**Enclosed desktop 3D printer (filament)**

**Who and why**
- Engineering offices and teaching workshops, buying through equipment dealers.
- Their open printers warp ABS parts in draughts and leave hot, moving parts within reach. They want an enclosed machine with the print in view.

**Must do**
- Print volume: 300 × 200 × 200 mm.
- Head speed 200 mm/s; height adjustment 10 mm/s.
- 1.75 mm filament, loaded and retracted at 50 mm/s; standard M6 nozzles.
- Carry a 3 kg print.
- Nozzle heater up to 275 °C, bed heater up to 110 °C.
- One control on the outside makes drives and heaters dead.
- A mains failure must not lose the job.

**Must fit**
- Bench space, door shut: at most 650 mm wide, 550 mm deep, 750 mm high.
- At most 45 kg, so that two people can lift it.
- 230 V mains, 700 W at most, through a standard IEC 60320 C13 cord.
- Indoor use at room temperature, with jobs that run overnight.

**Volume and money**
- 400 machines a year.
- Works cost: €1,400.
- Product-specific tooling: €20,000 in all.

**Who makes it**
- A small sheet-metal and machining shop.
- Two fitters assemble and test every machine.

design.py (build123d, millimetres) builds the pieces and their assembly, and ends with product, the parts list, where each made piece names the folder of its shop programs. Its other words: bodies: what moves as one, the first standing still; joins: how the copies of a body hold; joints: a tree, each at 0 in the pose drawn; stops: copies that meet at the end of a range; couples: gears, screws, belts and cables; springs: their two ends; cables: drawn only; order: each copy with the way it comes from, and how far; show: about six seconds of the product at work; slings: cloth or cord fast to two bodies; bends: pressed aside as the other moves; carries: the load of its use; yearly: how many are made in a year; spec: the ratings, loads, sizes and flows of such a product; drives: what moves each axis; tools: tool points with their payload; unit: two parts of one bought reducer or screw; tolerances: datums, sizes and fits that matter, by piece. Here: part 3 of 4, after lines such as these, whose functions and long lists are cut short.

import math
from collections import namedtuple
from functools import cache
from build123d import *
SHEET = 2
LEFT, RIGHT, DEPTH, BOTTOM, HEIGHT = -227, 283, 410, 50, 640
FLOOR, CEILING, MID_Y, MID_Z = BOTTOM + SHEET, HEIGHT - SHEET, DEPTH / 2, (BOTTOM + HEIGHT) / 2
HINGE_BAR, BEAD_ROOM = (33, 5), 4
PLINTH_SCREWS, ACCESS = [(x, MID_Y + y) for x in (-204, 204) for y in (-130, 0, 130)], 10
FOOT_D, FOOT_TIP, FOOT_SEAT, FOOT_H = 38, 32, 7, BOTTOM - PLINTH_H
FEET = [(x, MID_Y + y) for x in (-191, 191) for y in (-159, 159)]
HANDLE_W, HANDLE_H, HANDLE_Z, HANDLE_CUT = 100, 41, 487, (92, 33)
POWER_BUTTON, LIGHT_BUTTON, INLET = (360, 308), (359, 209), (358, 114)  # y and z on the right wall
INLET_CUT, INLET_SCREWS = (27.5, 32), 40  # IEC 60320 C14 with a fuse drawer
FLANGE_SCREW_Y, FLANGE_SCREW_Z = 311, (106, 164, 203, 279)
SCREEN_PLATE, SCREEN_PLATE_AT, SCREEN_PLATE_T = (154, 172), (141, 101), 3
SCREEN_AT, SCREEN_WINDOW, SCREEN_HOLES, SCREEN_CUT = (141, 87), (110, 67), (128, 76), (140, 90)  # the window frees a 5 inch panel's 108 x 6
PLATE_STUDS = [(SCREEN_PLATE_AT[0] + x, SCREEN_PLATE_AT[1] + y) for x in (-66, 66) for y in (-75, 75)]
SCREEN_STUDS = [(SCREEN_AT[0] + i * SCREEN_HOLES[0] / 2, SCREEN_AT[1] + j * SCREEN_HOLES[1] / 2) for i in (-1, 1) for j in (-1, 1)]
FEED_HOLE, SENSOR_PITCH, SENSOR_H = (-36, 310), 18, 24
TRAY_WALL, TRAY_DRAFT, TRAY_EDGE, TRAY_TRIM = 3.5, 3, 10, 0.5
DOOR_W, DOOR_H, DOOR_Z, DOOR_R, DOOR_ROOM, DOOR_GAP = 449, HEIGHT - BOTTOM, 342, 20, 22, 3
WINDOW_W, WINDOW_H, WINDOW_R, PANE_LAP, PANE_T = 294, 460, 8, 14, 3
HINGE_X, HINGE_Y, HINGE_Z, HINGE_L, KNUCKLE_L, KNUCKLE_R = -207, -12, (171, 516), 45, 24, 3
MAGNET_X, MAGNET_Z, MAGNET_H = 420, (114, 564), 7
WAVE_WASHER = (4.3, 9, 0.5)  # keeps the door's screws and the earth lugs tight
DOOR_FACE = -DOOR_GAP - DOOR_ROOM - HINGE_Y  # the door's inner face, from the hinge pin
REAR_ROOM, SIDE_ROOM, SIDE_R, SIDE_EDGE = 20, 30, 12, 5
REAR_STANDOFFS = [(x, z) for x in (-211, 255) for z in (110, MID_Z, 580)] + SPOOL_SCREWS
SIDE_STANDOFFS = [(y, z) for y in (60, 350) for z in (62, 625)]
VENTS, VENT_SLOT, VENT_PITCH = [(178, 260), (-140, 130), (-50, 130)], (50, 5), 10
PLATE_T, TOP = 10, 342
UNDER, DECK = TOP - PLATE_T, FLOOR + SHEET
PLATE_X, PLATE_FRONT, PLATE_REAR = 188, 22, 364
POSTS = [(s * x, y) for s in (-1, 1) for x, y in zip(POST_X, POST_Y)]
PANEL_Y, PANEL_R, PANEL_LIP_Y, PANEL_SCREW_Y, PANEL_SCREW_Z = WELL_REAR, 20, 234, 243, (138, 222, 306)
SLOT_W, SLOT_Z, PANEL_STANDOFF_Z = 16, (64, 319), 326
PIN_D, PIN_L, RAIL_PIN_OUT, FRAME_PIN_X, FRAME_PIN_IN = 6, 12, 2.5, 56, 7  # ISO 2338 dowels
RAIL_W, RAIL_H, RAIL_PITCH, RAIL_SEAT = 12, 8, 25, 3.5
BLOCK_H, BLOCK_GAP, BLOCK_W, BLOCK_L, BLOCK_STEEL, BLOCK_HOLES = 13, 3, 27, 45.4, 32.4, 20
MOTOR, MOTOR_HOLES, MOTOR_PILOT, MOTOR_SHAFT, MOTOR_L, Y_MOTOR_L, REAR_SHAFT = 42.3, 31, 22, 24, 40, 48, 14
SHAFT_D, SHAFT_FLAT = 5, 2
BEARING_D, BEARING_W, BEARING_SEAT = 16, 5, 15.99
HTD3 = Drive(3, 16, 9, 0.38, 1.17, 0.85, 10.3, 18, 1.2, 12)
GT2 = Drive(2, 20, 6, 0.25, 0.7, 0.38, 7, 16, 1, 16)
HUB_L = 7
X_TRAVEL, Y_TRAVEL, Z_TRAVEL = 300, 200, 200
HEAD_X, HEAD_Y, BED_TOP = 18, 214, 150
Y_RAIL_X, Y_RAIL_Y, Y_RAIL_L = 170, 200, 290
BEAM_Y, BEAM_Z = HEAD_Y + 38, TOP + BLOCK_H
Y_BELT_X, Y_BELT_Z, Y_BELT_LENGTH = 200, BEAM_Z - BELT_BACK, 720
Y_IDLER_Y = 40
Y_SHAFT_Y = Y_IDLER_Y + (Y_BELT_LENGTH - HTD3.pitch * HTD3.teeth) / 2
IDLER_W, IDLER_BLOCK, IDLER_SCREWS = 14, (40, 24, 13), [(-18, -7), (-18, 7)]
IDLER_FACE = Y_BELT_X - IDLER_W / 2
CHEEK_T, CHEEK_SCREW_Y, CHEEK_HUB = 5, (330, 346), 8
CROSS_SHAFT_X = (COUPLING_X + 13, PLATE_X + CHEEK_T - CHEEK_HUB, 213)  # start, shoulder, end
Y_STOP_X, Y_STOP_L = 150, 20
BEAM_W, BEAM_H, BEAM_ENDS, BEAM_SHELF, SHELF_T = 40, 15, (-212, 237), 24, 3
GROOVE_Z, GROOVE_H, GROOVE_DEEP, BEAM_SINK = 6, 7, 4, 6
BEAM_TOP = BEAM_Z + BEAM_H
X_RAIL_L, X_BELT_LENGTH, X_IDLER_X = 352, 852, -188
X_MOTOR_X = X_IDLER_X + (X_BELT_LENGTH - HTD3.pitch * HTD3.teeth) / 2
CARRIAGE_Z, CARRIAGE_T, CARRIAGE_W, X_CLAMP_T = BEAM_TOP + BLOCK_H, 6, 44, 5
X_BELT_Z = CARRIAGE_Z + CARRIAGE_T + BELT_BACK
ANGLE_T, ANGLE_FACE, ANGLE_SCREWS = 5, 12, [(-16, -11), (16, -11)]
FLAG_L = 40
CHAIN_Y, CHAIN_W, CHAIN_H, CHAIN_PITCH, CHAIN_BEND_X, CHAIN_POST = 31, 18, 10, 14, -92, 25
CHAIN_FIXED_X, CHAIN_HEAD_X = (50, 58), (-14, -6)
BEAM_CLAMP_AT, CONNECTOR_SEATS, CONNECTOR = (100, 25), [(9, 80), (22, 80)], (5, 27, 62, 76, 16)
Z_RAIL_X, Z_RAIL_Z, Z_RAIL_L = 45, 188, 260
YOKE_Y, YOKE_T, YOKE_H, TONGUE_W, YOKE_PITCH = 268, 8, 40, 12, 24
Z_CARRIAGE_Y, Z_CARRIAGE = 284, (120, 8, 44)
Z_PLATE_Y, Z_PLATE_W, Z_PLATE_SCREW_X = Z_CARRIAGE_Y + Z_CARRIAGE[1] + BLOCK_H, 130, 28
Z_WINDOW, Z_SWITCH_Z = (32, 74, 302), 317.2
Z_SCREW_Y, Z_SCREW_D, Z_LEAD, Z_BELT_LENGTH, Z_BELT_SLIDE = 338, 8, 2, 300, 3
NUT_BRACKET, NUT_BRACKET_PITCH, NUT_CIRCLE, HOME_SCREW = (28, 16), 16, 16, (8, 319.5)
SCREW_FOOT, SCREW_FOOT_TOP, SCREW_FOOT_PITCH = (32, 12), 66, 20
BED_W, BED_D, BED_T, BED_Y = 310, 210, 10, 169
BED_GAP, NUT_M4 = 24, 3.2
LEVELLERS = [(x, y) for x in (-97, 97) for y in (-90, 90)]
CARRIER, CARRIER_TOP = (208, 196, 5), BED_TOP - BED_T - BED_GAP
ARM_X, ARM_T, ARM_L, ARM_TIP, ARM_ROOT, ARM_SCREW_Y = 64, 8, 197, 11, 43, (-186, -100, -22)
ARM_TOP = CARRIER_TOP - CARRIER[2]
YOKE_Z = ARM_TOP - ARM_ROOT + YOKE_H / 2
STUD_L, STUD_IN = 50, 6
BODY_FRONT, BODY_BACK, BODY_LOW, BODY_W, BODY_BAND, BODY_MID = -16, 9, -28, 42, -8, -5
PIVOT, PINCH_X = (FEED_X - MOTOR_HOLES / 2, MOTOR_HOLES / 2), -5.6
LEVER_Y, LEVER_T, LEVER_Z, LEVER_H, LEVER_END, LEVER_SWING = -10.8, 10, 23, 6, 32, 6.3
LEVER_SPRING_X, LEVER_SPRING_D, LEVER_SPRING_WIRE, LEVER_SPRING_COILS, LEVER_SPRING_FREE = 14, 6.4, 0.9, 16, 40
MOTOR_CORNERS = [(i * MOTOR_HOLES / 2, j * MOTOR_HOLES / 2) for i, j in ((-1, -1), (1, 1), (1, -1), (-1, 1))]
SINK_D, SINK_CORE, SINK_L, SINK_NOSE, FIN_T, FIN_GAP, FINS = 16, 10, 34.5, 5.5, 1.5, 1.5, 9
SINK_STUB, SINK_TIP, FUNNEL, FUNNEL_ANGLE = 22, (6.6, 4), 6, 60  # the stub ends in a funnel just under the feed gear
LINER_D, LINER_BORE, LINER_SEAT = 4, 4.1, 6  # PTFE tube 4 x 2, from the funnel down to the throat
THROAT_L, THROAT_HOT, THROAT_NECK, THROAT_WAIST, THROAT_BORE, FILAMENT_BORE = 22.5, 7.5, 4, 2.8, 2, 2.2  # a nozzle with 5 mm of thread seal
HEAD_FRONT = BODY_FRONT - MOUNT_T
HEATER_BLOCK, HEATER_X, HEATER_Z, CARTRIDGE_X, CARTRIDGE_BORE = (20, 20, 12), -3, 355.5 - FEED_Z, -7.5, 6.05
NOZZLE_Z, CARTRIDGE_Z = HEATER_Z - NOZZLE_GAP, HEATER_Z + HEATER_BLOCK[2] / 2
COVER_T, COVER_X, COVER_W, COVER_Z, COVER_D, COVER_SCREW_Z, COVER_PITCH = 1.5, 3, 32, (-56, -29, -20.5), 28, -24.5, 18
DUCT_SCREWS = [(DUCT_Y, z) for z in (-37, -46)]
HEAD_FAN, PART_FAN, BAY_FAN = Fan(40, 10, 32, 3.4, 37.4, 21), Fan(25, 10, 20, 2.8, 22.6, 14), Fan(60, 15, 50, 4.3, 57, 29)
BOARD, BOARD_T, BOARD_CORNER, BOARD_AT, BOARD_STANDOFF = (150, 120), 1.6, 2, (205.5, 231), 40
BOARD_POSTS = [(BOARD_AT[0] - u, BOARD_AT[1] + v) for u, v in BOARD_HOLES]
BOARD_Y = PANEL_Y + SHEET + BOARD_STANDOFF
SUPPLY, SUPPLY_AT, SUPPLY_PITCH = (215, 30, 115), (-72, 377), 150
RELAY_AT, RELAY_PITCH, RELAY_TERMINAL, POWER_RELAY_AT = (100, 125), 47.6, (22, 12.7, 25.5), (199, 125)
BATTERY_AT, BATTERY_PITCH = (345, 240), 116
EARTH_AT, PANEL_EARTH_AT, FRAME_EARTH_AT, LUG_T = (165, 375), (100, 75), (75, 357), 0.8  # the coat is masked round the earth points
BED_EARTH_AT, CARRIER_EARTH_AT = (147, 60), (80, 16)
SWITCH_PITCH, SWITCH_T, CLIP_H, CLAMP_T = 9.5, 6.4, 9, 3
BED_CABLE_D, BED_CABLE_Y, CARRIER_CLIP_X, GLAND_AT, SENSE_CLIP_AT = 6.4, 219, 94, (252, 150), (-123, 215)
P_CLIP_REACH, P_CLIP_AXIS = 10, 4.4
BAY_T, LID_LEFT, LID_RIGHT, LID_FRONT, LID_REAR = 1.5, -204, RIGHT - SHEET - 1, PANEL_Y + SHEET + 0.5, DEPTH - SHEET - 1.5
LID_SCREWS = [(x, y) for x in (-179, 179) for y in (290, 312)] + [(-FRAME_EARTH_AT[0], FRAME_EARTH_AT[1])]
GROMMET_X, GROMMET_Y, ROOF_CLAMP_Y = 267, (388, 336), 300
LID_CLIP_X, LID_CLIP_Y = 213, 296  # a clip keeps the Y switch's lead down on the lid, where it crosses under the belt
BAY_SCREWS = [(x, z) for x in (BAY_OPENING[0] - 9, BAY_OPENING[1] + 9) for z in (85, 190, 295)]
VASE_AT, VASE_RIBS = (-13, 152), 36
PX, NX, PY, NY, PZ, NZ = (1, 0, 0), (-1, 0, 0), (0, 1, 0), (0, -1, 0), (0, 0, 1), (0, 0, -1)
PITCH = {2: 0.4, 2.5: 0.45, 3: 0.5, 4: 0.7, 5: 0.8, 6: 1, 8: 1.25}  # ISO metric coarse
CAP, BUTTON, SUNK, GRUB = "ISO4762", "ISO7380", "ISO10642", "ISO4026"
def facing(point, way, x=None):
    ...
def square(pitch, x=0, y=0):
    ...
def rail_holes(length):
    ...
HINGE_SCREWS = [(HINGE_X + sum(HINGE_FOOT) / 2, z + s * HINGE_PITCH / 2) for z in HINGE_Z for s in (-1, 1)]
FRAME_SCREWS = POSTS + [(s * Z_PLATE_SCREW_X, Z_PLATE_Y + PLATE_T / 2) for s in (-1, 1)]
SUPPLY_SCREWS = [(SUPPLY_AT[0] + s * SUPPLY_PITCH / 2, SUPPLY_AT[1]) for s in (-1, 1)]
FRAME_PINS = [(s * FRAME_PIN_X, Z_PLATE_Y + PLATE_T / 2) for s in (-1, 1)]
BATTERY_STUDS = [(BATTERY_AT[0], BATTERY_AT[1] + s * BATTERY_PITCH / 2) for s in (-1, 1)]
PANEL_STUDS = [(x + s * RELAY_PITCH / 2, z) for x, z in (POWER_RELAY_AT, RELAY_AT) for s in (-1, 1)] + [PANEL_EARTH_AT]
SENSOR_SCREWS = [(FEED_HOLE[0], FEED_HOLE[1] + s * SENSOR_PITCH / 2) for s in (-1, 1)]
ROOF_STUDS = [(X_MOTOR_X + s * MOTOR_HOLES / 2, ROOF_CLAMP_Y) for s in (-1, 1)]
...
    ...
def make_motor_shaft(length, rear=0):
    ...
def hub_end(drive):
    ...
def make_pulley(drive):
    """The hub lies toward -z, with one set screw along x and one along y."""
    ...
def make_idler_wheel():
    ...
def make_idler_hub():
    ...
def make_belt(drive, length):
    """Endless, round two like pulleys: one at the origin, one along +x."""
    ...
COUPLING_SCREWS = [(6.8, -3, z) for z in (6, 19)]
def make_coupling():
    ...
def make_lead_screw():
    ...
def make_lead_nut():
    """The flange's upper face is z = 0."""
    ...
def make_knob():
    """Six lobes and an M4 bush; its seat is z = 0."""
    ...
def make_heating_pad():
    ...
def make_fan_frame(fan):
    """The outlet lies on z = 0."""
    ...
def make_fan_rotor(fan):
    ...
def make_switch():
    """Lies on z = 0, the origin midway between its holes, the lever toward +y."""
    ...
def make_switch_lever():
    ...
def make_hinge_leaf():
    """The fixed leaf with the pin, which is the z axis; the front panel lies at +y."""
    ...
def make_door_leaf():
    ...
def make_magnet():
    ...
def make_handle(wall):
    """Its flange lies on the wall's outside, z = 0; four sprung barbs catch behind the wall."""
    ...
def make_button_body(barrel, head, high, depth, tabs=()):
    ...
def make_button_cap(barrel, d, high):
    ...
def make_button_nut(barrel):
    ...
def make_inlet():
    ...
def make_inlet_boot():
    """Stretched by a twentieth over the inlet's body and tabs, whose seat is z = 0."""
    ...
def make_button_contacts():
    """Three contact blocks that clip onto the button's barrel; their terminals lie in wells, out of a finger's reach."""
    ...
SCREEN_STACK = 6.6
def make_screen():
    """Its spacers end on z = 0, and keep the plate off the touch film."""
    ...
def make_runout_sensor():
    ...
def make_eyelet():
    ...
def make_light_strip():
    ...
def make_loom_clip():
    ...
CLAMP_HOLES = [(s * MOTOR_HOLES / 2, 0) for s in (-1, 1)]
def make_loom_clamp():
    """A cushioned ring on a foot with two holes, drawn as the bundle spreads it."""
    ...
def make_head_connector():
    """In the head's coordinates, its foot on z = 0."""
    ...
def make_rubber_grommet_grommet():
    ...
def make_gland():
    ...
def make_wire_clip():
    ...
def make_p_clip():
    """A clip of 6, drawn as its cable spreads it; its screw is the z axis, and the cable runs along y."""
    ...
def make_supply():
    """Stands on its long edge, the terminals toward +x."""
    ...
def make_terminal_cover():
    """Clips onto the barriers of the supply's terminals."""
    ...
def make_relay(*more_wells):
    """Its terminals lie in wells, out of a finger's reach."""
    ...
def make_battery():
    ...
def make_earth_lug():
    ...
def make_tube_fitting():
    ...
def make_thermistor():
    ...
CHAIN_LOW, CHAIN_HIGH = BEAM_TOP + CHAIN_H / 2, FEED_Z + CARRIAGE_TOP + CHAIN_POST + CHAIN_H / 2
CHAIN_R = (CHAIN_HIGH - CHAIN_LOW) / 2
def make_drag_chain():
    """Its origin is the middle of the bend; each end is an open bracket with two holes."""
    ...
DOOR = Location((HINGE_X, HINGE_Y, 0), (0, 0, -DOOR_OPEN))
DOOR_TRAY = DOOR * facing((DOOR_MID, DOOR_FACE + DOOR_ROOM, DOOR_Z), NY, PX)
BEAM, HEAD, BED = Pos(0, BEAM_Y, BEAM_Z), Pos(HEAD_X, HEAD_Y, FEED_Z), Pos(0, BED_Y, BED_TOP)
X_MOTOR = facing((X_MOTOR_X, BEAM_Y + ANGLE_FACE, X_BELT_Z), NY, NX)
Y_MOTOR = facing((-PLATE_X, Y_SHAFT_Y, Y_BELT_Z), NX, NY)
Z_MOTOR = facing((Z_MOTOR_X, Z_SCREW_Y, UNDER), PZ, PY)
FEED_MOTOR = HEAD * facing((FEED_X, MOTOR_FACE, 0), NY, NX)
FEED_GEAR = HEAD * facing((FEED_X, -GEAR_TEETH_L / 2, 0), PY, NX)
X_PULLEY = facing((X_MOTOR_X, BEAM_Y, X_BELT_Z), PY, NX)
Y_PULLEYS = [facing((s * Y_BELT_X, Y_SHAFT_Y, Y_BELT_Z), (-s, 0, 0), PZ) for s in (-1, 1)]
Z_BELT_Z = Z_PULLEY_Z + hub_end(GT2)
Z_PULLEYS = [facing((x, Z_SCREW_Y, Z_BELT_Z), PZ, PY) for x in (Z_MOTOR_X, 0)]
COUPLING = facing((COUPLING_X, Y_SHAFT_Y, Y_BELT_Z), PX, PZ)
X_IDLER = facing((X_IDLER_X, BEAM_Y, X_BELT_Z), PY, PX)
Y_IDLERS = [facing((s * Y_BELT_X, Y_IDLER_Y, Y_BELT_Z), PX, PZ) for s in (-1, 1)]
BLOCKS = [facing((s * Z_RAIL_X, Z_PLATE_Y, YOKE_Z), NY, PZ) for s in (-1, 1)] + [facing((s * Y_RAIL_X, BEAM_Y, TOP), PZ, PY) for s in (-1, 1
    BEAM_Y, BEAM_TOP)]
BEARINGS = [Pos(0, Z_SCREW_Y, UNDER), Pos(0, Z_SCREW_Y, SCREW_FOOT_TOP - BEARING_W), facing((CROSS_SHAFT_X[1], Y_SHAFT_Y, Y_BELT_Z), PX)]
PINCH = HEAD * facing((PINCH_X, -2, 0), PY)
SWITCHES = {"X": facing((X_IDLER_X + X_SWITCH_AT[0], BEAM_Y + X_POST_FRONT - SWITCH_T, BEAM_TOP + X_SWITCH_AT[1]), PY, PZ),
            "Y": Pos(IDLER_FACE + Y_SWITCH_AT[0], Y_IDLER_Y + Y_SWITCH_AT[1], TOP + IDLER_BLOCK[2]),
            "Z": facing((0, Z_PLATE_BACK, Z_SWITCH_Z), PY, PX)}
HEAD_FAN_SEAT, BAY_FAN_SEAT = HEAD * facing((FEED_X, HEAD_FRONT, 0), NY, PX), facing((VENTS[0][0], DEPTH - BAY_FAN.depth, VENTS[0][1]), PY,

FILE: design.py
POWER_SEAT, LIGHT_SEAT, INLET_SEAT = (facing((RIGHT, *at), PX, PY) for at in (POWER_BUTTON, LIGHT_BUTTON, INLET))
BOARD_SEAT = facing((BOARD_AT[0], BOARD_Y, BOARD_AT[1]), PY, NX)
NUT_Z = YOKE_Z - NUT_BRACKET[1] / 2
HOME_SCREW_Z = Z_SWITCH_Z - 10.7 - Z_TRAVEL - 3
CLIP_Z, (LOOM_RUN_Y, ROOF_RUN_Y) = (560, 440), GROMMET_Y
LOOM_X, LOOM_RISE_Y = X_MOTOR_X, BEAM_Y + ANGLE_FACE + MOTOR_L + CLIP_H
ROOF_CLIPS = [facing((x, y, CEILING), NZ, across) for x, y, across in ((SCREEN_AT[0], 230, PX), (80, ROOF_RUN_Y, PY), (190, ROOF_RUN_Y, PY))]
WALL_CLIPS = [facing((RIGHT - SHEET, y, z), NX, PY) for y in GROMMET_Y for z in CLIP_Z]
ROOF_CLAMP, MOTOR_CLIP = facing((LOOM_X, ROOF_CLAMP_Y, CEILING), NZ, PX), facing((LOOM_X, LOOM_RISE_Y - CLIP_H, X_BELT_Z + MOTOR_HOLES / 2), PY, PX)
BEAM_CLAMP = BEAM * Location((*BEAM_CLAMP_AT, BEAM_H), (0, 0, 90))
PLATE_CLIPS = [facing((PLATE_X, y, UNDER + 3.5), PX, PZ) for y in (60, 165, 270)]
LID_CLIP = Location((LID_CLIP_X, LID_CLIP_Y, UNDER), (0, 0, 90))
BEAM_CLIPS = [Location((x, BEAM_Y + 17.7, BEAM_TOP), (0, 0, 90)) for x in (-204, -30, 140)]
PANEL_SEATS = [facing((x, PANEL_Y + SHEET, z), PY, PX) for x, z in PANEL_STUDS]
POWER_RELAY, BED_RELAY = (facing((x, PANEL_Y + SHEET, z), PY, PX) for x, z in (POWER_RELAY_AT, RELAY_AT))
BATTERY, GLAND = facing((LID_LEFT + BAY_T, *BATTERY_AT), PX, PZ), facing((GLAND_AT[0], PANEL_Y, GLAND_AT[1]), NY, PX)
CARRIER_CLIP = Location((CARRIER_CLIP_X, BED_CABLE_Y - P_CLIP_REACH, CARRIER_TOP), (0, 0, 90))
SENSE_CLIPS = [facing((SENSE_CLIP_AT[0], PANEL_Y + SHEET, SENSE_CLIP_AT[1]), PY, PX), Pos(-Z_RAIL_X - 1, 260, CARRIER_TOP)]
FLOOR_EARTH, FRAME_EARTH = Pos(*EARTH_AT, FLOOR), facing((*FRAME_EARTH_AT, UNDER - BAY_T), NZ, PY)
BED_EARTH, CARRIER_EARTH = BED * facing((*BED_EARTH_AT, -BED_T), NZ, NY), Pos(0, BED_Y, CARRIER_TOP) * Pos(CARRIER_EARTH_AT)
FLOOR_LUGS = [FLOOR_EARTH * Location((0, 0, z), (0, 0, turn)) for z, turn in ((0, 0), (LUG_T + NUT_M4, 90), (2 * LUG_T + NUT_M4, 270))]
PANEL_LUGS = [PANEL_SEATS[-1] * Location((0, 0, k * LUG_T), (0, 0, turn)) for k, turn in enumerate((0, 180, -50))]
EARTH_WASHERS = [lug * Pos(0, 0, LUG_T) for lug in (FLOOR_LUGS[2], PANEL_LUGS[2], FRAME_EARTH, BED_EARTH, CARRIER_EARTH)]
EARTH_HEADS = [washer * Pos(0, 0, WAVE_WASHER[2]) for washer in EARTH_WASHERS]
HEAD_CONNECTOR = HEAD * Pos(0, 0, CARRIAGE_TOP + CHAIN_POST)
DOWELS = ([facing((x, y, TOP + RAIL_PIN_OUT), NZ) for x, y in Y_RAIL_PINS] + [facing((x, Z_PLATE_Y - RAIL_PIN_OUT, z), PY) for x, z in Z_RAIL_PINS]
          + [facing((x, y, DECK + FRAME_PIN_IN), NZ) for x, y in FRAME_PINS] + [BEAM * facing((x, y, BEAM_H + RAIL_PIN_OUT), NZ) for x, y in X_RAIL_PINS])


def seats(way, points, frame=Location()):
    return [frame * facing(p, way) for p in points]


def set_screws(drive, *pulleys):
    return [pulley * facing((x, y, HUB_L / 2 - hub_end(drive)), way) for pulley in pulleys for x, y, way in ((SHAFT_FLAT + 4, 0, PX), (0, SHAFT_D / 2 + 4, PY))]


# Each screw by its job: standard, thread, length and seats. Thread lock goes on the set screws of pulleys and gear,
# on the idler, pivot, pinch and spring screws, and on the screws of the blocks and motors.
SCREWS = {
    "Foot screw": (CAP, 6, 16, seats(NZ, [(x, y, FOOT_H - FOOT_SEAT) for x, y in FEET])),
    "Plinth screw": (BUTTON, 4, 8, seats(NZ, [(x, y, BOTTOM - SHEET) for x, y in PLINTH_SCREWS])),
    "Floor screw": (BUTTON, 5, 12, seats(NZ, [(x, y, BOTTOM) for x, y in FRAME_SCREWS])),
    "Top plate screw": (SUNK, 5, 20, seats(PZ, [(x, y, TOP) for x, y in FRAME_SCREWS])),
    "Flange screw": (BUTTON, 3, 6, seats(PX, [(RIGHT, FLANGE_SCREW_Y, z) for z in FLANGE_SCREW_Z])),
    "Inlet screw": (SUNK, 3, 8, seats(PX, [(RIGHT + 3, INLET[0] + s * INLET_SCREWS / 2, INLET[1]) for s in (-1, 1)])),
    "Sensor screw": (BUTTON, 3, 8, seats(PZ, [(x, y, HEIGHT) for x, y in SENSOR_SCREWS])),
    "Bay fan screw": (CAP, 4, 20, seats(NY, [(x, DEPTH - BAY_FAN.depth, z) for x, z in square(BAY_FAN.pitch, *VENTS[0])])),

    "Supply screw": (BUTTON, 4, 6, seats(NZ, [(x, y, BOTTOM) for x, y in SUPPLY_SCREWS])),
    "Bay lid screw": (BUTTON, 4, 6, seats(NZ, [(x, y, UNDER - BAY_T) for x, y in LID_SCREWS])),
    "Bay back screw": (BUTTON, 4, 8, seats(PY, [(x, DEPTH + BAY_T, z) for x, z in BAY_SCREWS])),
    "Frame earth screw": (BUTTON, 4, 8, EARTH_HEADS[2:3]),
    "Bed earth screw": (BUTTON, 4, 6, EARTH_HEADS[3:]),
    "Carrier clip screw": (BUTTON, 3, 8, [CARRIER_CLIP * Pos(0, 0, 2)]),
    "Rear cover screw": (BUTTON, 4, 10, seats(PY, [(x, DEPTH + REAR_ROOM + TRAY_WALL, z) for x, z in REAR_STANDOFFS])),
    "Left cover screw": (BUTTON, 4, 10, seats(NX, [(LEFT - SIDE_ROOM - TRAY_WALL, y, z) for y, z in SIDE_SCREWS])),
    "Panel edge screw": (BUTTON, 4, 8, seats(PX, [(LEFT + SHEET, PANEL_SCREW_Y, z) for z in PANEL_SCREW_Z])),
    "Panel screw": (BUTTON, 3, 8, seats(NY, [(s * Z_RAIL_X, PANEL_Y, PANEL_STANDOFF_Z) for s in (-1, 1)])),
    "Board post screw": (BUTTON, 3, 8, seats(NY, [(x, PANEL_Y, z) for x, z in BOARD_POSTS])),
    "Board screw": (BUTTON, 3, 8, seats(PY, [(x, BOARD_Y + BOARD_T, z) for x, z in BOARD_POSTS])),
    "Hinge screw": (CAP, 3, 14, seats(PY, [(x, SHEET + HINGE_BAR[1], z) for x, z in HINGE_SCREWS])),
    "Door screw": (BUTTON, 4, 8, seats(NY, [(x, DOOR_FACE - TRAY_WALL - WAVE_WASHER[2], z) for x, z in LEAF_SCREWS + MAGNETS], DOOR)),
    "Z rail screw": (CAP, 3, 10, seats(NY, [(x, Z_PLATE_Y - RAIL_SEAT, z) for x, z in Z_RAIL_SCREWS])),
    "Z block screw": (CAP, 3, 8, seats(NY, [(x, Z_CARRIAGE_Y + 3.2, YOKE_Z + z) for x, z in Z_BLOCK_SCREWS])),
    "Nut bracket screw": (CAP, 4, 12, seats(NY, [(s * NUT_BRACKET_PITCH / 2, Z_CARRIAGE_Y + 4.2, YOKE_Z) for s in (-1, 1)])),
    "Lead nut screw": (CAP, 3, 10, seats(NZ, [(x, Z_SCREW_Y + y, NUT_Z - 3.5) for x, y in NUT_SCREWS])),
    "Home screw": (CAP, 3, 16, seats(PZ, [(*HOME_SCREW, HOME_SCREW_Z)])),
    "Screw foot screw": (CAP, 4, 20, seats(NY, [(x, Z_PLATE_Y, z) for x, z in FOOT_SCREWS])),
    "Z motor screw": (CAP, 3, 14, seats(PZ, [(x, y, TOP) for x, y in Z_MOTOR_SCREWS])),
    "Z motor set screw": (GRUB, 3, 4, set_screws(GT2, Z_PULLEYS[0])),
    "Z pulley set screw": (GRUB, 3, 4, set_screws(GT2, Z_PULLEYS[1])),
    "Yoke screw": (CAP, 5, 22, seats(NY, [(x, YOKE_Y, YOKE_Z + z) for x, z in TONGUE_SCREWS])),
    "Arm screw": (CAP, 4, 12, seats(PY, [(x, YOKE_Y + YOKE_T - 4.2, YOKE_Z + z) for x, z in ARM_ROOT_SCREWS])),
    "Carrier screw": (BUTTON, 4, 12, seats(PZ, [(x, y, CARRIER_TOP) for x, y in CARRIER_SCREWS])),
    "Y rail screw": (CAP, 3, 10, seats(PZ, [(x, y, TOP + RAIL_SEAT) for x, y in Y_RAIL_SCREWS])),
    "Idler block screw": (CAP, 3, 16, seats(NZ, [(x, y, UNDER) for x, y in IDLER_BLOCK_SCREWS])),
    "Y idler screw": (BUTTON, 5, 25, [facing((s * (IDLER_FACE + IDLER_W), Y_IDLER_Y, Y_BELT_Z), (s, 0, 0)) for s in (-1, 1)]),
    "Motor cheek screw": (SUNK, 4, 12, seats(NX, [(-PLATE_X - CHEEK_T, y, CHEEK_Z) for y in CHEEK_SCREW_Y])),
    "Bearing cheek screw": (SUNK, 4, 12, seats(PX, [(PLATE_X + CHEEK_T, y, CHEEK_Z) for y in CHEEK_SCREW_Y])),
    "Y motor screw": (CAP, 3, 8, seats(PZ, [(x, y, CHEEK_T) for x, y in MOTOR_CORNERS], Y_MOTOR)),
    "Y pulley set screw": (GRUB, 3, 4, set_screws(HTD3, *Y_PULLEYS)),
    "Coupling screw": (CAP, 3, 10, seats(NY, COUPLING_SCREWS, COUPLING)),
    "Y block screw": (CAP, 3, 12, seats(PZ, [(x, y, BEAM_H - BEAM_SINK) for x, y in Y_BLOCK_SCREWS], BEAM)),
    "Y clamp screw": (CAP, 3, 16, seats(PZ, [(x, y, BEAM_H - BEAM_SINK) for x, y in Y_CLAMP_SCREWS], BEAM)),
    "X rail screw": (CAP, 3, 10, seats(PZ, [(x, 0, BEAM_H + RAIL_SEAT) for x in rail_holes(X_RAIL_L)], BEAM)),
    "Beam end screw": (CAP, 3, 12, seats(PZ, [(x, y, BEAM_H + ANGLE_T) for x, y in BEAM_FITTINGS], BEAM)),
    "X idler screw": (BUTTON, 5, 20, seats(PZ, [(0, 0, IDLER_W / 2)], X_IDLER)),
    "X motor screw": (CAP, 3, 8, seats(PZ, [(x, y, ANGLE_T) for x, y in MOTOR_CORNERS], X_MOTOR)),
    "X pulley set screw": (GRUB, 3, 4, set_screws(HTD3, X_PULLEY)),
    "X switch screw": (CAP, 2, 10, seats(NZ, [(s * SWITCH_PITCH / 2, 0, 0) for s in (-1, 1)], SWITCHES["X"])),
    "Y switch screw": (CAP, 2, 10, seats(PZ, [(s * SWITCH_PITCH / 2, 0, SWITCH_T) for s in (-1, 1)], SWITCHES["Y"])),
    "Z switch screw": (CAP, 2, 10, seats(PZ, [(s * SWITCH_PITCH / 2, 0, SWITCH_T) for s in (-1, 1)], SWITCHES["Z"])),
    "Chain foot screw": (BUTTON, 3, 5, seats(PZ, [(x, CHAIN_Y, BEAM_H + 1.3) for x in CHAIN_FIXED_X], BEAM)),
    "Chain head screw": (BUTTON, 3, 8, seats(PZ, [(x, y, CARRIAGE_TOP + CHAIN_POST + 1.3) for x, y in CHAIN_SEATS], HEAD)),
    "Connector screw": (BUTTON, 3, 8, seats(PZ, [(x, y, 2) for x, y in CONNECTOR_SEATS], HEAD_CONNECTOR)),
    "Motor clip screw": (BUTTON, 3, 6, seats(PZ, [(x, y, CLAMP_T) for x, y in CLAMP_HOLES], MOTOR_CLIP)),
    "Beam clamp screw": (BUTTON, 3, 6, [BEAM_CLAMP * Pos(0, 0, 2)]),
    "X block screw": (CAP, 3, 14, seats(PZ, [(x, y, CARRIAGE_TOP + X_CLAMP_T) for x, y in square(BLOCK_HOLES, 0, RAIL_BEHIND)], HEAD)),
    "Gear set screw": (GRUB, 3, 3, seats(PX, [(SHAFT_FLAT + 3, 0, GEAR_SCREW_Z)], FEED_GEAR)),
    "Extruder screw": (CAP, 3, 30, seats(NY, [(FEED_SCREWS[0][0], BODY_FRONT + 5, FEED_SCREWS[0][1])], HEAD)),
    "Fan mount screw": (SUNK, 3, 40, seats(NY, [(FEED_SCREWS[1][0], HEAD_FRONT, FEED_SCREWS[1][1])], HEAD)),
    "Head fan screw": (CAP, 3, 14, seats(NY, [(x, HEAD_FRONT - HEAD_FAN.depth, z) for x, z in HEAD_FAN_SCREWS], HEAD)),
    "Pivot screw": (SUNK, 3, 40, seats(NY, [(PIVOT[0], HEAD_FRONT, PIVOT[1])], HEAD)),
    "Pinch screw": (BUTTON, 3, 10, seats(PZ, [(0, 0, 4)], PINCH)),
    "Spring screw": (CAP, 3, 45, seats(PZ, [(LEVER_SPRING_X, LEVER_Y, LEVER_Z + LEVER_H)], HEAD)),
    "Heater set screw": (GRUB, 3, 3, seats(PZ, [(CARTRIDGE_X, -5, CARTRIDGE_Z + 6)], HEAD)),
    "Vent cover screw": (BUTTON, 3, 12, seats(NY, [(x, HEAD_FRONT - COVER_T, z) for x, z in COVER_SCREWS], HEAD)),
    "Fan bracket screw": (BUTTON, 3, 5, seats(NX, [(DUCT_X - COVER_T / 2, y, z) for y, z in DUCT_SCREWS], HEAD)),
    "Part fan screw": (BUTTON, 2.5, 14, seats(PZ, [(x, y, PART_FAN.depth) for x, y in PART_FAN_SCREWS], HEAD * PART_FAN_SEAT)),
}

# Hexagon standoffs: thread, length, stud and seats
STANDOFFS = {
    "Rear standoff": (4, REAR_ROOM, 6, seats(PY, [(x, DEPTH, z) for x, z in REAR_STANDOFFS])),
    "Left standoff": (4, SIDE_ROOM, 6, seats(NX, [(LEFT, y, z) for y, z in SIDE_STANDOFFS])),
    "Edge standoff": (4, SIDE_ROOM, 0, seats(NX, [(LEFT, PANEL_SCREW_Y, z) for z in PANEL_SCREW_Z])),
    "Panel standoff": (3, Z_PLATE_Y - PANEL_Y - SHEET, 6, seats(NY, [(s * Z_RAIL_X, Z_PLATE_Y, PANEL_STANDOFF_Z) for s in (-1, 1)])),
    "Board standoff": (3, BOARD_STANDOFF, 0, seats(PY, [(x, PANEL_Y + SHEET, z) for x, z in BOARD_POSTS])),
    "Magnet standoff": (4, DOOR_GAP + DOOR_ROOM - MAGNET_H, 0, seats(PY, [(x, DOOR_FACE, z) for x, z in MAGNETS], DOOR)),
    "Y flag": (3, FLAG_L, 6, [BEAM * facing((Y_RAIL_X, GROOVE_DEEP - BEAM_W / 2, GROOVE_Z), NY, PX)]),
    "Chain post": (3, CHAIN_POST, 5, [HEAD * facing((x, y, CARRIAGE_TOP), PZ, PY) for x, y in CHAIN_SEATS]),
    "Connector post": (3, CHAIN_POST, 5, [HEAD * facing((x, y, CARRIAGE_TOP), PZ, PX) for x, y in CONNECTOR_SEATS]),
    "X stop": (3, X_STOP_L, 6, [HEAD * facing(X_STOP_AT, PX, PY)]),
    "Y stop": (4, Y_STOP_L, 6, [facing((x, y, TOP), PZ, PX) for x, y in Y_STOPS]),
}

# Clinch nuts: sheet, thread and seats
CLINCH_NUTS = {
    "Foot nut": ("Plinth-1", 6, seats(PZ, [(x, y, FOOT_H + SHEET) for x, y in FEET])),
    "Floor nut": ("Floor-1", 4, seats(PZ, [(x, y, FLOOR) for x, y in PLINTH_SCREWS])),
    "Rear nut": ("Rear panel-1", 4, seats(NY, [(x, DEPTH - SHEET, z) for x, z in REAR_STANDOFFS + BAY_SCREWS])),
    "Bay fan nut": ("Bay back-1", 4, seats(PY, [(x, DEPTH + BAY_T, z) for x, z in square(BAY_FAN.pitch, *VENTS[0])])),
    "Left nut": ("Left wall-1", 4, seats(PX, [(LEFT + SHEET, y, z) for y, z in SIDE_STANDOFFS])),
    "Flange nut": ("Inner panel-1", 3, seats(NX, [(RIGHT - 2 * SHEET, FLANGE_SCREW_Y, z) for z in FLANGE_SCREW_Z])),
    "Vent nut": ("Vent cover-1", 3, seats(PX, [(COVER_X - COVER_W / 2 + COVER_T, y, z) for y, z in DUCT_SCREWS], HEAD)),
}


def placed(piece, places):
    return [place * piece for place in places]


def screws(name):
    return placed(make_screw(*SCREWS[name][:3]), SCREWS[name][3])


def standoffs(name):
    return placed(make_standoff(*STANDOFFS[name][:3]), STANDOFFS[name][3])


def clinch_nuts(name):
    return placed(make_clinch_nut(CLINCH_NUTS[name][1]), CLINCH_NUTS[name][2])


if __name__ == "__main__":
    caps, stator, shaft = make_motor_caps(MOTOR_L), make_motor_stator(MOTOR_L), make_motor_shaft(MOTOR_L)
    slider, cap_ends, seals = make_block(), make_block_ends(BLOCK_STEEL / 2, BLOCK_L / 2 - 1.5), make_block_ends(BLOCK_L / 2 - 1.5, BLOCK_L / 2)
    pulley, idler, idler_hub, switch, switch_lever = make_pulley(HTD3), make_idler_wheel(), make_idler_hub(), make_switch(), make_switch_lever()
    assembly = Compound(children=[
        Pos() * make_floor(),  # Floor-1
        Pos() * make_roof(),  # Roof-1
        Pos() * make_front_panel(),  # Front panel-1
        Pos() * make_hinge_bar(),  # Hinge bar-1
        Pos(0, DEPTH - SHEET, 0) * make_rear_panel(),  # Rear panel-1
        Pos() * make_left_wall(),  # Left wall-1
        Pos() * make_right_wall(),  # Right wall-1
        Pos(0, MID_Y, FOOT_H) * make_plinth(),  # Plinth-1
        *clinch_nuts("Foot nut"),  # Foot nut
        *clinch_nuts("Floor nut"),  # Floor nut
        *clinch_nuts("Rear nut"),  # Rear nut
        *clinch_nuts("Bay fan nut"),  # Bay fan nut
        *clinch_nuts("Left nut"),  # Left nut
        *placed(make_foot(), [Pos(x, y, FOOT_H) for x, y in FEET]),  # Foot
        *screws("Foot screw"),  # Foot screw
        *screws("Plinth screw"),  # Plinth screw
        facing(((LEFT + RIGHT) / 2, DEPTH, MID_Z), PY, NX) * make_rear_cover(),  # Rear cover-1
        *standoffs("Rear standoff"),  # Rear standoff
        *screws("Rear cover screw"),  # Rear cover screw
        facing((LEFT, MID_Y, MID_Z), NX, NY) * make_left_cover(),  # Left cover-1
        *standoffs("Left standoff"),  # Left standoff
        *standoffs("Edge standoff"),  # Edge standoff
        *screws("Left cover screw"),  # Left cover screw
        *screws("Panel edge screw"),  # Panel edge screw
        facing((RIGHT, MID_Y, HANDLE_Z), PX, PY) * make_handle(SHEET),  # Right handle-1
        facing((LEFT - SIDE_ROOM - TRAY_WALL, MID_Y, HANDLE_Z), NX, NY) * make_handle(TRAY_WALL),  # Left handle-1
        # Door
        DOOR_TRAY * make_door(),  # Door-1
        DOOR_TRAY * Pos(0, 0, DOOR_ROOM - PANE_T) * make_window(),  # Window-1
        *placed(make_hinge_leaf(), [Pos(HINGE_X, HINGE_Y, z) for z in HINGE_Z]),  # Hinge
        *placed(make_door_leaf(), [DOOR * Pos(0, 0, z) for z in HINGE_Z]),  # Door leaf
        *screws("Hinge screw"),  # Hinge screw
        *standoffs("Magnet standoff"),  # Magnet standoff
        *placed(make_magnet(), seats(PY, [(x, -HINGE_Y - MAGNET_H, z) for x, z in MAGNETS], DOOR)),  # Door magnet
        *placed(make_ring(*WAVE_WASHER), [seat * Pos(0, 0, -WAVE_WASHER[2]) for seat in SCREWS["Door screw"][3]]),  # Door washer
        *screws("Door screw"),  # Door screw
        # Controls and electrics
        Pos(*SCREEN_PLATE_AT, HEIGHT) * make_screen_plate(),  # Screen plate-1
        *placed(make_rod(3, 14), seats(NZ, [(x, y, HEIGHT + SCREEN_PLATE_T) for x, y in SCREEN_STUDS])),  # Screen stud
        *placed(make_rod(3, 8), seats(NZ, [(x, y, HEIGHT + SCREEN_PLATE_T) for x, y in PLATE_STUDS])),  # Plate stud
        Pos(*SCREEN_AT, HEIGHT) * make_screen(),  # Touch screen-1
        *placed(make_nut(3), seats(NZ, [(x, y, HEIGHT - SCREEN_STACK) for x, y in SCREEN_STUDS])),  # Screen nut
        *placed(make_nut(3), seats(NZ, [(x, y, CEILING) for x, y in PLATE_STUDS])),  # Plate nut
        Pos(*FEED_HOLE, CEILING) * make_runout_sensor(),  # Run-out sensor-1
        *screws("Sensor screw"),  # Sensor screw
        Pos(*FEED_HOLE, HEIGHT) * make_eyelet(),  # Feed eyelet-1
        facing((*FEED_HOLE, CEILING - SENSOR_H), NZ) * make_tube_fitting(),  # Sensor fitting-1
        Pos(0, 140, CEILING) * make_light_strip(),  # Light strip-1
        *placed(make_loom_clip(), ROOF_CLIPS),  # Roof clip
        *placed(make_loom_clip(), WALL_CLIPS),  # Wall clip
        ROOF_CLAMP * make_loom_clamp(),  # Roof clamp-1
        *placed(make_rod(3, 10), seats(NZ, [(x, y, HEIGHT) for x, y in ROOF_STUDS])),  # Roof stud
        *placed(make_nut(3), seats(PZ, [(x, y, CLAMP_T) for x, y in CLAMP_HOLES], ROOF_CLAMP)),  # Roof clamp nut
        POWER_SEAT * make_button_body(22, 30, 3, 22),  # Power button-1
        POWER_SEAT * Pos(0, 0, 3) * make_button_cap(22, 18, 3),  # Power button cap-1
        POWER_SEAT * Pos(0, 0, -SHEET) * make_button_nut(22),  # Power button nut-1
        POWER_SEAT * make_button_contacts(),  # Power button contacts-1
        LIGHT_SEAT * make_button_body(12, 14, 1.5, 18, (-2.4, 2.4)),  # Light switch-1
        LIGHT_SEAT * Pos(0, 0, 1.5) * make_button_cap(12, 9, 0.6),  # Light switch cap-1
        LIGHT_SEAT * Pos(0, 0, -SHEET) * make_button_nut(12),  # Light switch nut-1
        INLET_SEAT * make_inlet(),  # Mains inlet-1
        *screws("Inlet screw"),  # Inlet screw
        *placed(make_nut(3), seats(NZ, [(s * INLET_SCREWS / 2, 0, -SHEET) for s in (-1, 1)], INLET_SEAT)),  # Inlet nut
        INLET_SEAT * make_inlet_boot(),  # Inlet boot-1
        Pos() * make_bay_lid(),  # Bay lid-1
        *screws("Bay lid screw"),  # Bay lid screw
        *placed(make_rubber_grommet_grommet(), [Pos(GROMMET_X, y, UNDER) for y in GROMMET_Y]),  # Grommet
        Pos(0, DEPTH, 0) * make_bay_back(),  # Bay back-1
        *screws("Bay back screw"),  # Bay back screw
        *placed(make_air_duct(), [facing((x, DEPTH + BAY_T, z), PY, PX) for x, z in VENTS]),  # Air duct
        BAY_FAN_SEAT * make_fan_frame(BAY_FAN),  # Bay fan-1
        BAY_FAN_SEAT * make_fan_rotor(BAY_FAN),  # Bay fan rotor-1
        *screws("Bay fan screw"),  # Bay fan screw
        Pos(*SUPPLY_AT, FLOOR) * make_supply(),  # Power supply-1
        Pos(*SUPPLY_AT, FLOOR) * make_terminal_cover(),  # Terminal cover-1
        *screws("Supply screw"),  # Supply screw
        BED_RELAY * make_relay(),  # Bed relay-1
        BATTERY * make_battery(),  # Backup battery-1
        *placed(make_rod(4, 10), seats(PX, [(LID_LEFT, y, z) for y, z in BATTERY_STUDS])),  # Battery stud
        *placed(make_nut(4), seats(PX, [(LID_LEFT + BAY_T + 3, y, z) for y, z in BATTERY_STUDS])),  # Battery nut
        POWER_RELAY * make_relay((0, 1)),  # Power relay-1
        *placed(make_rod(4, 10), [seat * Pos(0, 0, -SHEET) for seat in PANEL_SEATS]),  # Panel stud
        *placed(make_nut(4), [seat * Pos(0, 0, 3) for seat in PANEL_SEATS[:-1]]),  # Panel nut
        FLOOR_EARTH * Pos(0, 0, -SHEET) * make_rod(4, 12),  # Earth stud-1
        *placed(make_earth_lug(), FLOOR_LUGS + PANEL_LUGS + [FRAME_EARTH, BED_EARTH, CARRIER_EARTH]),  # Earth lug
        *placed(make_ring(*WAVE_WASHER), EARTH_WASHERS),  # Earth washer
        *placed(make_nut(4), [FLOOR_EARTH * Pos(0, 0, LUG_T), *EARTH_HEADS[:2]]),  # Earth nut
        *screws("Frame earth screw"),  # Frame earth screw
        *screws("Bed earth screw"),  # Bed earth screw
        BOARD_SEAT * make_main_board(),  # Main board-1
        *standoffs("Board standoff"),  # Board standoff
        *screws("Board post screw"),  # Board post screw
        *screws("Board screw"),  # Board screw
        # Fixed frame
        Pos() * make_base_plate(),  # Base plate-1
        Pos(0, 0, TOP) * make_top_plate(),  # Top plate-1
        *placed(make_post(), [Pos(x, y, DECK) for x, y in POSTS]),  # Post
        Pos(0, Z_PLATE_Y, 0) * make_z_plate(),  # Z plate-1
        *screws("Top plate screw"),  # Top plate screw
        *placed(make_dowel(), DOWELS),  # Dowel
        *screws("Floor screw"),  # Floor screw
        Pos() * make_inner_panel(),  # Inner panel-1
        *clinch_nuts("Flange nut"),  # Flange nut
        GLAND * make_gland(),  # Bed cable gland-1
        GLAND * facing((0, 0, -SHEET), NZ) * make_nut(12),  # Gland nut-1
        CARRIER_CLIP * make_p_clip(),  # Bed cable clip-1
        *screws("Carrier clip screw"),  # Carrier clip screw
        *placed(make_wire_clip(), PLATE_CLIPS),  # Plate clip
        LID_CLIP * make_wire_clip(),  # Lid clip-1
        *placed(make_wire_clip(), SENSE_CLIPS),  # Thermistor clip
        *standoffs("Panel standoff"),  # Panel standoff
        *screws("Panel screw"),  # Panel screw
        *screws("Flange screw"),  # Flange screw
        *placed(make_ring(8.6, BEARING_D, BEARING_W), BEARINGS),  # Bearing outer ring
        *placed(make_ring(SHAFT_D, 8.5, BEARING_W), BEARINGS),  # Bearing inner ring
        # Z axis and bed
        *placed(make_rail(Z_RAIL_L), [facing((s * Z_RAIL_X, Z_PLATE_Y, Z_RAIL_Z), NY, PZ) for s in (-1, 1)]),  # Z rail
        *screws("Z rail screw"),  # Z rail screw

        *placed(slider, BLOCKS[:2]),  # Z block
        *placed(cap_ends, BLOCKS[:2]),  # Z block caps
        *placed(seals, BLOCKS[:2]),  # Z block seals
        Pos(0, Z_CARRIAGE_Y, YOKE_Z) * make_z_carriage(),  # Z carriage-1
        *screws("Z block screw"),  # Z block screw
        Pos(0, Z_SCREW_Y, YOKE_Z) * make_nut_bracket(),  # Nut bracket-1
        *screws("Nut bracket screw"),  # Nut bracket screw
        *screws("Home screw"),  # Home screw
        Pos(*HOME_SCREW, NUT_Z + NUT_BRACKET[1]) * make_nut(3),  # Home lock nut-1
        facing((0, Z_SCREW_Y, SCREW_FOOT_TOP), PZ, PY) * make_lead_screw(),  # Lead screw-1
        Pos(0, Z_SCREW_Y, NUT_Z) * make_lead_nut(),  # Lead nut-1
        *screws("Lead nut screw"),  # Lead nut screw
        Pos(0, Z_SCREW_Y, SCREW_FOOT_TOP) * make_screw_foot(),  # Screw foot-1
        *screws("Screw foot screw"),  # Screw foot screw
        Z_MOTOR * caps,  # Z motor-1
        Z_MOTOR * stator,  # Z motor stator-1
        Z_MOTOR * shaft,  # Z motor shaft-1
        *screws("Z motor screw"),  # Z motor screw
        *placed(make_pulley(GT2), Z_PULLEYS),  # Z pulley
        *screws("Z motor set screw"),  # Z motor set screw
        *screws("Z pulley set screw"),  # Z pulley set screw
        Pos(0, Z_SCREW_Y, Z_BELT_Z) * make_belt(GT2, Z_BELT_LENGTH),  # Z belt-1
        SWITCHES["Z"] * switch,  # Z home switch-1
        SWITCHES["Z"] * switch_lever,  # Z switch lever-1
        *screws("Z switch screw"),  # Z switch screw
        Pos(0, YOKE_Y, YOKE_Z) * make_yoke(),  # Yoke-1
        *screws("Yoke screw"),  # Yoke screw
        *placed(make_bed_arm(), [Pos(s * ARM_X, YOKE_Y, ARM_TOP) for s in (-1, 1)]),  # Bed arm
        *screws("Arm screw"),  # Arm screw
        Pos(0, BED_Y, CARRIER_TOP) * make_carrier(),  # Carrier-1
        *screws("Carrier screw"),  # Carrier screw
        BED * make_bed(),  # Bed-1
        BED * Pos(0, 0, -BED_T) * make_heating_pad(),  # Heating pad-1
        *placed(make_rod(4, -STUD_L), [BED * Pos(x, y, STUD_IN - BED_T) for x, y in LEVELLERS]),  # Levelling stud
        *placed(make_nut(4), seats(NZ, [(x, y, -BED_T) for x, y in LEVELLERS], BED)),  # Stud lock nut
        *placed(make_bed_spring(), [Pos(x, BED_Y + y, CARRIER_TOP) for x, y in LEVELLERS]),  # Bed spring
        *placed(make_knob(), [Pos(x, BED_Y + y, ARM_TOP) for x, y in LEVELLERS]),  # Levelling knob
        Pos(*VASE_AT, BED_TOP) * make_vase(),  # Vase-1
        # Y axis
        *placed(make_rail(Y_RAIL_L), [facing((s * Y_RAIL_X, Y_RAIL_Y, TOP), PZ, PY) for s in (-1, 1)]),  # Y rail
        *screws("Y rail screw"),  # Y rail screw
        *placed(slider, BLOCKS[2:4]),  # Y block
        *placed(cap_ends, BLOCKS[2:4]),  # Y block caps
        *placed(seals, BLOCKS[2:4]),  # Y block seals
        *placed(make_idler_block(), [facing((s * IDLER_FACE, Y_IDLER_Y, TOP), PZ, (s, 0, 0)) for s in (-1, 1)]),  # Idler block
        *screws("Idler block screw"),  # Idler block screw
        *placed(idler, Y_IDLERS),  # Y idler
        *placed(idler_hub, Y_IDLERS),  # Y idler hub
        *screws("Y idler screw"),  # Y idler screw
        Pos(-PLATE_X, Y_SHAFT_Y, Y_BELT_Z) * make_motor_cheek(),  # Motor cheek-1
        *screws("Motor cheek screw"),  # Motor cheek screw
        Pos(PLATE_X, Y_SHAFT_Y, Y_BELT_Z) * make_bearing_cheek(),  # Bearing cheek-1
        *screws("Bearing cheek screw"),  # Bearing cheek screw
        Y_MOTOR * make_motor_caps(Y_MOTOR_L),  # Y motor-1
        Y_MOTOR * make_motor_stator(Y_MOTOR_L),  # Y motor stator-1
        facing(Y_MOTOR.position, NX, PZ) * make_motor_shaft(Y_MOTOR_L, REAR_SHAFT),  # Y motor shaft-1
        *screws("Y motor screw"),  # Y motor screw
        COUPLING * make_coupling(),  # Coupling-1
        *screws("Coupling screw"),  # Coupling screw
        facing((CROSS_SHAFT_X[0], Y_SHAFT_Y, Y_BELT_Z), PX, PZ) * make_cross_shaft(),  # Cross shaft-1
        *placed(pulley, Y_PULLEYS),  # Y pulley
        *screws("Y pulley set screw"),  # Y pulley set screw
        *placed(make_belt(HTD3, Y_BELT_LENGTH), [facing((s * Y_BELT_X, Y_IDLER_Y, Y_BELT_Z), PX, PY) for s in (-1, 1)]),  # Y belt
        SWITCHES["Y"] * switch,  # Y home switch-1
        SWITCHES["Y"] * switch_lever,  # Y switch lever-1
        *screws("Y switch screw"),  # Y switch screw
        *standoffs("Y stop"),  # Y stop
        # X axis
        BEAM * make_beam(),  # Beam-1
        *screws("Y block screw"),  # Y block screw
        *placed(make_y_belt_clamp(), [BEAM * Pos(s * Y_BELT_X, 0, 0) for s in (-1, 1)]),  # Y belt clamp
        *screws("Y clamp screw"),  # Y clamp screw
        *standoffs("Y flag"),  # Y flag
        Pos(0, BEAM_Y, BEAM_TOP) * make_rail(X_RAIL_L),  # X rail-1
        *screws("X rail screw"),  # X rail screw
        Pos(X_IDLER_X, BEAM_Y, BEAM_TOP) * make_idler_post(),  # Idler post-1
        Pos(X_MOTOR_X, BEAM_Y, BEAM_TOP) * make_motor_angle(),  # Motor angle-1
        *screws("Beam end screw"),  # Beam end screw
        X_IDLER * idler,  # X idler-1
        X_IDLER * idler_hub,  # X idler hub-1
        *screws("X idler screw"),  # X idler screw
        X_MOTOR * caps,  # X motor-1
        X_MOTOR * stator,  # X motor stator-1
        X_MOTOR * shaft,  # X motor shaft-1
        *screws("X motor screw"),  # X motor screw
        X_PULLEY * pulley,  # X pulley-1
        *screws("X pulley set screw"),  # X pulley set screw
        X_IDLER * make_belt(HTD3, X_BELT_LENGTH),  # X belt-1
        SWITCHES["X"] * switch,  # X home switch-1
        SWITCHES["X"] * switch_lever,  # X switch lever-1
        *screws("X switch screw"),  # X switch screw
        Pos(CHAIN_BEND_X, BEAM_Y + CHAIN_Y, CHAIN_LOW + CHAIN_R) * make_drag_chain(),  # Drag chain-1
        *screws("Chain foot screw"),  # Chain foot screw
        *placed(make_wire_clip(), BEAM_CLIPS),  # Beam clip
        BEAM_CLAMP * make_p_clip(),  # Beam clamp-1
        *screws("Beam clamp screw"),  # Beam clamp screw
        MOTOR_CLIP * make_loom_clamp(),  # Motor clip-1
        *screws("Motor clip screw"),  # Motor clip screw
        # Head
        BLOCKS[4] * slider,  # X block-1
        BLOCKS[4] * cap_ends,  # X block caps-1
        BLOCKS[4] * seals,  # X block seals-1
        HEAD * make_head_carriage(),  # Head carriage-1
        HEAD * Pos(0, RAIL_BEHIND, CARRIAGE_TOP) * make_x_belt_clamp(),  # X belt clamp-1
        *screws("X block screw"),  # X block screw
        *standoffs("X stop"),  # X stop
        *standoffs("Chain post"),  # Chain post
        *screws("Chain head screw"),  # Chain head screw
        FEED_MOTOR * caps,  # Feed motor-1
        FEED_MOTOR * stator,  # Feed motor stator-1
        FEED_MOTOR * shaft,  # Feed motor shaft-1
        HEAD_CONNECTOR * make_head_connector(),  # Head connector-1
        *standoffs("Connector post"),  # Connector post
        *screws("Connector screw"),  # Connector screw
        FEED_GEAR * make_feed_gear(),  # Feed gear-1
        *screws("Gear set screw"),  # Gear set screw
        HEAD * make_extruder_body(),  # Extruder body-1
        *screws("Extruder screw"),  # Extruder screw
        HEAD * make_fan_mount(),  # Fan mount-1
        *screws("Fan mount screw"),  # Fan mount screw
        HEAD * facing((PIVOT[0], BODY_MID, PIVOT[1]), NY) * make_lever_bush(),  # Lever bush-1
        HEAD * make_feed_lever(),  # Feed lever-1
        *screws("Pivot screw"),  # Pivot screw
        PINCH * make_ring(5.3, 10, 4),  # Pinch roller-1
        PINCH * make_ring(3, 5.2, 4),  # Pinch roller inner ring-1
        *screws("Pinch screw"),  # Pinch screw
        HEAD * Pos(LEVER_SPRING_X, LEVER_Y, BODY_BAND) * make_lever_spring(),  # Lever spring-1
        *screws("Spring screw"),  # Spring screw
        HEAD * Pos(0, 0, BODY_W / 2) * make_tube_fitting(),  # Tube fitting-1
        HEAD * Pos(0, 0, BODY_LOW - SINK_L) * make_heat_sink(),  # Heat sink-1
        HEAD * Pos(0, 0, BODY_LOW - SINK_L + SINK_THREAD) * make_ring(THROAT_BORE, LINER_D, LINER_L),  # Sink liner-1
        HEAD * Pos(0, 0, NOZZLE_Z + NOZZLE_L) * make_throat(),  # Throat-1
        HEAD * facing((0, 0, BODY_LOW - SINK_L), NZ) * make_nut(6),  # Throat lock nut-1
        HEAD * Pos(0, 0, HEATER_Z) * make_heater_block(),  # Heater block-1
        HEAD * Pos(0, 0, NOZZLE_Z) * make_nozzle(),  # Nozzle-1
        HEAD * facing((CARTRIDGE_X, -10, CARTRIDGE_Z), PY) * make_rod(6, 20),  # Heater cartridge-1
        *screws("Heater set screw"),  # Heater set screw
        HEAD * facing((HEATER_X + HEATER_BLOCK[0] / 2, -6.5, CARTRIDGE_Z), PX) * make_thermistor(),  # Nozzle thermistor-1
        HEAD * make_vent_cover(),  # Vent cover-1
        *clinch_nuts("Vent nut"),  # Vent nut
        *screws("Vent cover screw"),  # Vent cover screw
        HEAD_FAN_SEAT * make_fan_frame(HEAD_FAN),  # Head fan-1
        HEAD_FAN_SEAT * make_fan_rotor(HEAD_FAN),  # Head fan rotor-1
        *screws("Head fan screw"),  # Head fan screw
        HEAD * make_fan_bracket(),  # Fan bracket-1
        *screws("Fan bracket screw"),  # Fan bracket screw
        HEAD * PART_FAN_SEAT * make_fan_frame(PART_FAN),  # Part fan-1
        HEAD * PART_FAN_SEAT * make_fan_rotor(PART_FAN),  # Part fan rotor-1
        *screws("Part fan screw"),  # Part fan screw
        *placed(make_nut(2.5), seats(NZ, [(x, y, -COVER_T) for x, y in PART_FAN_SCREWS], HEAD * PART_FAN_SEAT)),  # Part fan nut
    ])

# ---------------------------------------------------------------- product

COUNTS = {name: len(entry[3]) for name, entry in (SCREWS | STANDOFFS).items()} | {name: len(entry[2]) for name, entry in CLINCH_NUTS.items()} | {
    "Earth lug": 9, "Dowel": 8, "Door washer": 6, "Panel stud": 5, "Earth washer": 5,
    **dict.fromkeys(["Foot", "Screen stud", "Plate stud", "Screen nut", "Plate nut", "Post", "Levelling stud", "Stud lock nut", "Bed spring", "Levelling knob",
                     "Wall clip", "Panel nut"], 4),
    **dict.fromkeys(["Bearing outer ring", "Bearing inner ring", "Roof clip", "Plate clip", "Beam clip", "Earth nut", "Air duct"], 3),
    **dict.fromkeys(["Hinge", "Door leaf", "Door magnet", "Z rail", "Z block", "Z block caps", "Z block seals", "Z pulley", "Bed arm", "Y rail", "Y block",
                     "Y block caps", "Y block seals", "Idler block", "Y idler", "Y idler hub", "Y pulley", "Y belt", "Y belt clamp", "Inlet nut",
                     "Part fan nut", "Thermistor clip", "Roof stud", "Roof clamp nut", "Grommet", "Battery stud", "Battery nut"], 2)}


def every(*names):
    """All copies of these pieces; a name that ends in its number is one copy."""
    return [copy for name in names for copy in ([name] if name[-1].isdigit() or name[0] == "@" else [f"{name}-{k + 1}" for k in range(COUNTS.get(name, 1))])]


def xyz(point):
    return [round(c, 3) for c in Vector(point)]


def thread(d, start, way, length, male=False, pitch=None):
    return {"male": male, "d": d, "pitch": pitch or PITCH[d], "from": xyz(start), "to": xyz(Vector(start) + Vector(way) * length)}


def made(name, material, finish, **more):
    return {name: {"folder": name.lower().replace(" ", "_"), "material": material, "finish": finish, **more}}


def bought(name, material, finish, grams, **more):
    return {"bought": name, "material": material, "finish": finish, "grams": grams, **more}


def guide(axis, length, finish="steel"):
    name = f"profile rail and carriage miniature 12, long, {length} long, 3.72 kN"
    return {f"{axis} rail": bought(name, "bearing steel 100Cr6", finish, round(0.65 * length)),
            f"{axis} block": bought(name, "bearing steel 100Cr6", "steel", 50, threads=[thread(3, (x, y, BLOCK_H), NZ, 3.5) for x, y in square(BLOCK_HOLES)]),
            f"{axis} block caps": bought(name, "acetal (POM)", "green plastic", 3),
            f"{axis} block seals": bought(name, "acetal (POM)", "red plastic", 1)}


def stepper(axis, name, grams, length=MOTOR_L):
    holes = [thread(3, (x, y, z), way, 4.5) for x, y in MOTOR_CORNERS for z, way in ((0, NZ), (-length, PZ))]
    return {f"{axis} motor": bought(name, "aluminium A380", "dark grey paint", 53, threads=holes),
            f"{axis} motor stator": bought(name, "electrical steel M400-50A", "black paint", grams - 113),
            f"{axis} motor shaft": bought(name, "steel C45", "steel", 60)}


def blower(name, rating, grams):
    return {name: bought(rating, "PBT-GF30", "black plastic", 0.6 * grams), f"{name} rotor": bought(rating, "PBT-GF30", "black plastic", 0.4 * grams)}


def pulley_piece(name, drive, grams):
    return bought(name, ALLOY, "aluminium", grams, threads=[thread(3, Vector(way) * SHAFT_D / 2 + (0, 0, HUB_L / 2 - hub_end(drive)), way,
        (drive.hub - SHAFT_D) / 2) for way in (PX, PY)])


def standoff_piece(d, length, stud, finish):
    ends = [thread(d, (0, 0, length), NZ, min(10, length)), thread(d, (0, 0, 0), NZ, stud, male=True) if stud else thread(d, (0, 0, 0), PZ, 10)]
    return bought(f"hexagon standoff M{d} x {length:g}, {'male-female' if stud else 'female-female'}", "free-cutting steel 11SMnPb30", finish,
                  round(0.018 * d * d * length, 1),
                  threads=ends if length > 20 or stud else [thread(d, (0, 0, 0), PZ, length)])


def push_button(name, rating, barrel, pitch, depth, grams, colour):
    return {name: bought(rating, "stainless steel 304", "stainless steel", grams, threads=[thread(barrel, (0, 0, 0), NZ, 0.6 * depth, True, pitch)]),
            f"{name} cap": bought(rating, "PC", colour, round(barrel ** 3 / 7000, 1)),
            f"{name} nut": bought(rating, "brass C360", "nickel", round(barrel / 6, 1), threads=[thread(barrel, (0, 0, 0), NZ, 3, pitch=pitch)])}


SHELL, STEEL, ALLOY, PROFILE = "stainless steel 430", "steel DC01", "aluminium 6061-T6", "aluminium 6063-T6"
WHITE, GREY, BLACK = "white paint", "dark grey paint", "black paint"
# Clinch nuts and studs in the shell are the hardened stainless kind, rated for sheet of 90 HRB or more
HARD_CLINCH = {"material": "stainless steel 420", "finish": "stainless steel"}
NEMA_17 = "hybrid stepper motor NEMA 17, 40 long, D shaft 5, 1.5 A, 0.42 N m"
BLACK_SCREWS = ("Rear cover screw", "Left cover screw", "Door screw", "Foot screw", "Inlet screw", "Panel edge screw", "Z rail screw")
MICROSWITCH = "limit switch 20 x 10 with straight lever, 5 A"
IDLER, LEAD_SCREW = "idler pulley HTD 3M, 16 teeth, 9 mm belt, on two ball bearings, bore 5", "lead screw Tr8 x 2 with machined ends and flange nut"
DOOR_HINGE, HANDLE = "concealed cabinet hinge 45 long, stainless, wide cranked leaf, stop at 120 degrees", "snap-in pocket handle 100 x 41"
POWER_SWITCH = "push button mains switch 22 mm, latching, three poles, 250 V 10 A, IP20 terminals"
POWER_SUPPLY = "switching power supply 95 to 265 V in, 24 V 350 W out, 14.6 A, with fan and clip-on terminal cover"

PIECES = {
    **made("Floor", SHELL, WHITE), **made("Roof", SHELL, WHITE), **made("Front panel", SHELL, WHITE), **made("Rear panel", SHELL, WHITE),
    **made("Left wall", SHELL, WHITE), **made("Right wall", SHELL, WHITE), **made("Plinth", STEEL, BLACK), **made("Inner panel", STEEL, WHITE),
    **made("Hinge bar", SHELL, WHITE), **made("Bay lid", STEEL, BLACK), **made("Bay back", STEEL, BLACK), **made("Air duct", "foam", "black rubber"),
    **made("Screen plate", "aluminium 5052-H32", WHITE), **made("Door", "ABS", "black plastic"), **made("Window", "acrylic", "#c85a00 clear"),
    **made("Rear cover", "ABS", "black plastic"), **made("Left cover", "ABS", "black plastic"),
    **made("Base plate", STEEL, BLACK), **made("Top plate", ALLOY, "aluminium"), **made("Post", PROFILE, "aluminium"), **made("Z plate", ALLOY, "black anodised"),
    **made("Z carriage", ALLOY, "aluminium"), **made("Nut bracket", ALLOY, "aluminium"), **made("Screw foot", ALLOY, "aluminium"),
    **made("Yoke", ALLOY, "aluminium"), **made("Bed arm", ALLOY, "aluminium"), **made("Carrier", "aluminium 5052-H32", "aluminium"),
    **made("Bed", ALLOY, "anodised aluminium"),
    **made("Bed spring", "spring steel", "yellow paint"), **made("Idler block", ALLOY, "aluminium"), **made("Motor cheek", ALLOY, "aluminium"),
    **made("Bearing cheek", ALLOY, "aluminium"), **made("Cross shaft", "stainless steel 303", "stainless steel"), **made("Y belt clamp", ALLOY, "aluminium"),
    **made("Beam", PROFILE, "aluminium"), **made("Idler post", ALLOY, "aluminium"), **made("Motor angle", PROFILE, "aluminium"),
    **made("Head carriage", PROFILE, "black anodised"), **made("X belt clamp", ALLOY, "aluminium"),
    **made("Extruder body", ALLOY, "black anodised", threads=[thread(8, (0, 0, BODY_LOW), PZ, BODY_BAND - BODY_LOW)]),
    **made("Fan mount", ALLOY, "black anodised"),
    **made("Feed lever", ALLOY, "black anodised"), **made("Lever bush", "brass C360", "brass"), **made("Lever spring", "spring steel", "steel"),
    **made("Feed gear", "stainless steel 303", "stainless steel"),
    **made("Heat sink", ALLOY, "aluminium", threads=[thread(8, (0, 0, SINK_L + 2), PZ, SINK_STUB - SINK_TIP[1] - 2, True), thread(6, (0, 0, 0), PZ, SINK_THREAD + 1)]),
    **made("Throat", "stainless steel 303", "stainless steel",
           threads=[thread(6, (0, 0, 0), PZ, THROAT_HOT, True), thread(6, (0, 0, THROAT_L), NZ, THROAT_L - THROAT_HOT - THROAT_NECK, True)]),
    **made("Heater block", ALLOY, "aluminium", threads=[thread(6, (0, 0, 0), PZ, HEATER_BLOCK[2])]),
    **made("Nozzle", "brass C360", "brass", threads=[thread(6, (0, 0, 1), PZ, NOZZLE_L - 1, True)]),
    **made("Vent cover", STEEL, GREY), **made("Fan bracket", STEEL, GREY), **made("Main board", "FR4", "green plastic"),
    "Vase": bought("sample print: a ribbed vase of PLA", "PLA", "#f07a14 plastic", 330, prop=True),
